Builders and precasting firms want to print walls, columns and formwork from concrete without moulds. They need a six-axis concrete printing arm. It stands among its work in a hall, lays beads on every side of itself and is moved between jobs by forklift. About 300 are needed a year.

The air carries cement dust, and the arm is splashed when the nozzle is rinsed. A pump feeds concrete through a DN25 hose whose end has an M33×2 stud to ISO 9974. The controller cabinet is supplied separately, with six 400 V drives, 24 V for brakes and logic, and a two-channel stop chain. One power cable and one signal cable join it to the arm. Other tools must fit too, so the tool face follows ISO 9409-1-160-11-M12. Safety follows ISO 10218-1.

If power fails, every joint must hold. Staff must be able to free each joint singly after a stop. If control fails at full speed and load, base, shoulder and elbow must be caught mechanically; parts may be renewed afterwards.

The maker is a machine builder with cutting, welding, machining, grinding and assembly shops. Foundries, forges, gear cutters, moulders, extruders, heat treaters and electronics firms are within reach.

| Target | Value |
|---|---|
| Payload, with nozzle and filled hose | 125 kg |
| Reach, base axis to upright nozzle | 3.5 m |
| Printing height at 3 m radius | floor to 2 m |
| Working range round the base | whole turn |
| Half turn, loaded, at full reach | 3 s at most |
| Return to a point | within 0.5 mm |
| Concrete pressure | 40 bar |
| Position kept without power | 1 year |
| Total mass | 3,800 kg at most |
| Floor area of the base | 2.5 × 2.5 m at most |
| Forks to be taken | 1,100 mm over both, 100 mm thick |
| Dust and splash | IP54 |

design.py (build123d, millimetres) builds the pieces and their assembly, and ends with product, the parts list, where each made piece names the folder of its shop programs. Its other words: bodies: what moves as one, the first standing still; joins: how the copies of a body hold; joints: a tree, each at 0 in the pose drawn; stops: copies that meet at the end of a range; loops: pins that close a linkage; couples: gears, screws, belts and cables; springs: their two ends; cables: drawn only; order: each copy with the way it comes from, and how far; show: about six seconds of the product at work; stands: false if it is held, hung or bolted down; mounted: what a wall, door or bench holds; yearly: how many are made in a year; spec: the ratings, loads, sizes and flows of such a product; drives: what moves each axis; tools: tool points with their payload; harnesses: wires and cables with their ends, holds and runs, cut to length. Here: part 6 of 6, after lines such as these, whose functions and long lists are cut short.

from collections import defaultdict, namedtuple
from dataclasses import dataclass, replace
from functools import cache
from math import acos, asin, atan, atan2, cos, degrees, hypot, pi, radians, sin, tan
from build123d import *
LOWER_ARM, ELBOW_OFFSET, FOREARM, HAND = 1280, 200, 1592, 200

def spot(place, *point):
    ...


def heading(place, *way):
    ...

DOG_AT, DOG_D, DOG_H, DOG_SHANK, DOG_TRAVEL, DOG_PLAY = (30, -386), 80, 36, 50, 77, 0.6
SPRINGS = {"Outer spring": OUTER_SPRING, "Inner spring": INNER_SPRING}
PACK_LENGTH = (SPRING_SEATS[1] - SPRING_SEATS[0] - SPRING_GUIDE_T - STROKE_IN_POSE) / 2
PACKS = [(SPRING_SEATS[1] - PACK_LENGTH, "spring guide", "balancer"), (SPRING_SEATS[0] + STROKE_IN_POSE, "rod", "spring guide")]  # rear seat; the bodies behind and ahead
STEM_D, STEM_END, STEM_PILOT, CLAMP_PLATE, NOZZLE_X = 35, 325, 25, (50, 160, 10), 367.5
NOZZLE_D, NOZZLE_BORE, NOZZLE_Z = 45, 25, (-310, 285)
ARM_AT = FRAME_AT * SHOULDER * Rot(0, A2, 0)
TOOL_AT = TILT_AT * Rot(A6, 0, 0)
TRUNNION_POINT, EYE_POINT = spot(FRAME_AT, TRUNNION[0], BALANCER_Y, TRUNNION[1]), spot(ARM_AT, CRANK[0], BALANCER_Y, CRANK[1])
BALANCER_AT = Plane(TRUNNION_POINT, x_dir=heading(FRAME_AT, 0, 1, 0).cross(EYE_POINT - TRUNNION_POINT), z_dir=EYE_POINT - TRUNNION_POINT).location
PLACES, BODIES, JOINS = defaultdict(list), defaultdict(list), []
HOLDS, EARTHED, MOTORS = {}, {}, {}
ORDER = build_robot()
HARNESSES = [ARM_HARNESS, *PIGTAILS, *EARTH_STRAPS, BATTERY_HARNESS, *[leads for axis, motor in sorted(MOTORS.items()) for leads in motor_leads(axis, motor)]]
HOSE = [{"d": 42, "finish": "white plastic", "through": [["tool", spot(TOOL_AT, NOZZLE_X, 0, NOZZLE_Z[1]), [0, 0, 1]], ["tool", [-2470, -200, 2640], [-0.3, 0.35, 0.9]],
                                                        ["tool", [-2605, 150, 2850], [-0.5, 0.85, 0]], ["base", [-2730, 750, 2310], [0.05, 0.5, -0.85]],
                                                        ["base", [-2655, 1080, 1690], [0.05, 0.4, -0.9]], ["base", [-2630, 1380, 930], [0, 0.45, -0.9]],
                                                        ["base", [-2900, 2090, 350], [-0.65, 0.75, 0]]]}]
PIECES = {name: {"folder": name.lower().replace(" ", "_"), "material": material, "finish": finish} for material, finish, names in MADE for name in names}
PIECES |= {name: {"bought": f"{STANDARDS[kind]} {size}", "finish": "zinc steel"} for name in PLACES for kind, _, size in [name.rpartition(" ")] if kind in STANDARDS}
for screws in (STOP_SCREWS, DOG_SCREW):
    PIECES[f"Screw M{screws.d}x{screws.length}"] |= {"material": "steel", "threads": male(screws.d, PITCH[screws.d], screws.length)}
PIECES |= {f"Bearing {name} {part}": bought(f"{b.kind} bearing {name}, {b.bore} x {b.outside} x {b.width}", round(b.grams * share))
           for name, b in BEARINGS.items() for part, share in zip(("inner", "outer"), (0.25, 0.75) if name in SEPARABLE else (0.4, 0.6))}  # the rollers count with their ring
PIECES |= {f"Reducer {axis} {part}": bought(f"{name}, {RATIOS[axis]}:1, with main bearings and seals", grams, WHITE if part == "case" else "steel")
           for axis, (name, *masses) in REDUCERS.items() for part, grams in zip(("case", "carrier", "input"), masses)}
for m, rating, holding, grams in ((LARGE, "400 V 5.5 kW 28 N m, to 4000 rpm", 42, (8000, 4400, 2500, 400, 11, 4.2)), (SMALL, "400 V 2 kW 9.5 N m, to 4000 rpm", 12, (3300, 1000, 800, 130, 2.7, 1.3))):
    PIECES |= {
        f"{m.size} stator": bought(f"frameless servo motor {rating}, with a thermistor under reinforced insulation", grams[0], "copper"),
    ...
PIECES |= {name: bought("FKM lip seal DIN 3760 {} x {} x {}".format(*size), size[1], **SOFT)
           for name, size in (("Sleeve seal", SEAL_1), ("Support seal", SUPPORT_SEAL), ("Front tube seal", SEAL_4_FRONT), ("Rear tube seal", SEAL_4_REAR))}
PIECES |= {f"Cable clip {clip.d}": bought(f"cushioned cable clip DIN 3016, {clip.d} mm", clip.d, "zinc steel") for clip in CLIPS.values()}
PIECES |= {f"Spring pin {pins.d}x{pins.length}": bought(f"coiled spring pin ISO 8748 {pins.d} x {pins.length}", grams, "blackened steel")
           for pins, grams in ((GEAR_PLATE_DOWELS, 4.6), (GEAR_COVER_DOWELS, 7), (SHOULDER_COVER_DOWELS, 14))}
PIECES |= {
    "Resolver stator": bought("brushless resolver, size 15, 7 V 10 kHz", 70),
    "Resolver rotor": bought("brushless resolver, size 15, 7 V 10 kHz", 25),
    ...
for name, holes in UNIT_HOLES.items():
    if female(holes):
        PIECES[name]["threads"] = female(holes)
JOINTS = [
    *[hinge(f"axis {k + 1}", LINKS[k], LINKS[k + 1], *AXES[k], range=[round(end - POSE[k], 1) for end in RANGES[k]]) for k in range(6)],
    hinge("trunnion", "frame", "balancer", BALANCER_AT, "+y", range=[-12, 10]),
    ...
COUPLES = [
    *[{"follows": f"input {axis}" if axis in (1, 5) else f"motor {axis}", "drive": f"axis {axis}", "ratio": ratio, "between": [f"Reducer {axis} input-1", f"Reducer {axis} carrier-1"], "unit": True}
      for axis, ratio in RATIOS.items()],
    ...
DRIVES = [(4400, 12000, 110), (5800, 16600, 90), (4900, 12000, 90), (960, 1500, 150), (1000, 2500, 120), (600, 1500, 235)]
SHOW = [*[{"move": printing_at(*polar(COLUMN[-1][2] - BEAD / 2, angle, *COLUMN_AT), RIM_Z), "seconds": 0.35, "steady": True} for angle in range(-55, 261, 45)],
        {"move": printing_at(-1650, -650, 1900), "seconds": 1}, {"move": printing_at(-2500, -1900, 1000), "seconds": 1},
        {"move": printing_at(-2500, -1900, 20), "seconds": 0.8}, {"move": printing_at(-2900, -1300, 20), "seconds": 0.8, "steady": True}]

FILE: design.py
product = {
    "name": "Six-axis concrete printing arm",
    "yearly": 300,
    "pieces": PIECES,
    "bodies": dict(BODIES),
    # Screws are class 12.9 (the foot's bolts 8.8) and go in with locking and sealing compound. The flanges of reducers, gear cases,
    # motors and the balancer are closed with liquid gasket. Neither is drawn or listed
    "joins": JOINS,
    "joints": JOINTS,  # the arm's own ranges; on this plinth the controller ends axis 2 at 125 degrees
    "loops": [{"between": ["rod", "lower arm"], "at": EYE_POINT, "axis": heading(ARM_AT, 0, 1, 0)}],
    "couples": COUPLES,
    "stops": [{"joint": "stop dog", "at": side * DOG_TRAVEL, "between": ["Stop dog-1", "Frame-1"]} for side in (-1, 1)],
    "springs": [{"copy": f"{name}-{k}", "from": [ahead, spot(BALANCER_AT, 0, 0, seat + PACK_LENGTH - spring.step)], "to": [behind, spot(BALANCER_AT, 0, 0, seat + spring.step)]}
                for k, (seat, behind, ahead) in enumerate(PACKS, 1) for name, spring in SPRINGS.items()],
    "drives": [{"joint": f"axis {axis}", "by": [MOTORS[axis]["stator"], MOTORS[axis]["rotor"]], "rated": rated, "peak": peak, "speed": speed, "brake": True}
               for axis, (rated, peak, speed) in enumerate(DRIVES, 1)],
    "tools": [{"on": "Tool flange-1", "at": spot(TOOL_AT, HAND, 0, 0), "payload_kg": 125}],
    # Rails, all from the controller's cabinet, whose two-channel stop chain opens the drive contactors and the brakes' release line:
    #   motor power   six drives, 400 V three-phase; power socket, cores of 4 mm2 to motors 1 to 3 (17 A) and of 1 mm2 to motors 4 to 6 (6 A)
    #   24 V logic    0.2 A; signal socket, measuring board, which excites the six resolvers with 7 V and samples all their sines and cosines at once
    #   24 V brakes   4 A, fused in the cabinet and live in a stop; each brake is fed by the controller's release line, or from this rail by its own button
    #   7.2 V backup  battery to the measuring board, which sleeps and counts turns by pulses while the power is off: 0.15 mA, two years
    #   earth         power socket to the connector plate, and on to foot, plinth, frame and lower arm; a core of its own to each motor's housing
    # Each motor has a plug for phases, earth and brake, and one for resolver and thermistor. The hose below brings the concrete from the pump.
    "cables": HOSE,
    "harnesses": HARNESSES,
    "order": ORDER,
    "show": SHOW,
    "stands": False,  # it stays up by its weight, but an emergency stop needs the anchors
    "mounted": [*[f"Plinth ear-{k}" for k in range(1, 5)], "Printed column-1"],  # the ears are anchored; the column only stands on the floor
    "spec": {"grams": 3360000,
             "flows": [{"of": "concrete", "bar": 40, "in": spot(TOOL_AT, NOZZLE_X, 0, NOZZLE_Z[1] - 5), "out": spot(TOOL_AT, NOZZLE_X, 0, NOZZLE_Z[0] + 5), "bore": NOZZLE_BORE - 2}]},
}
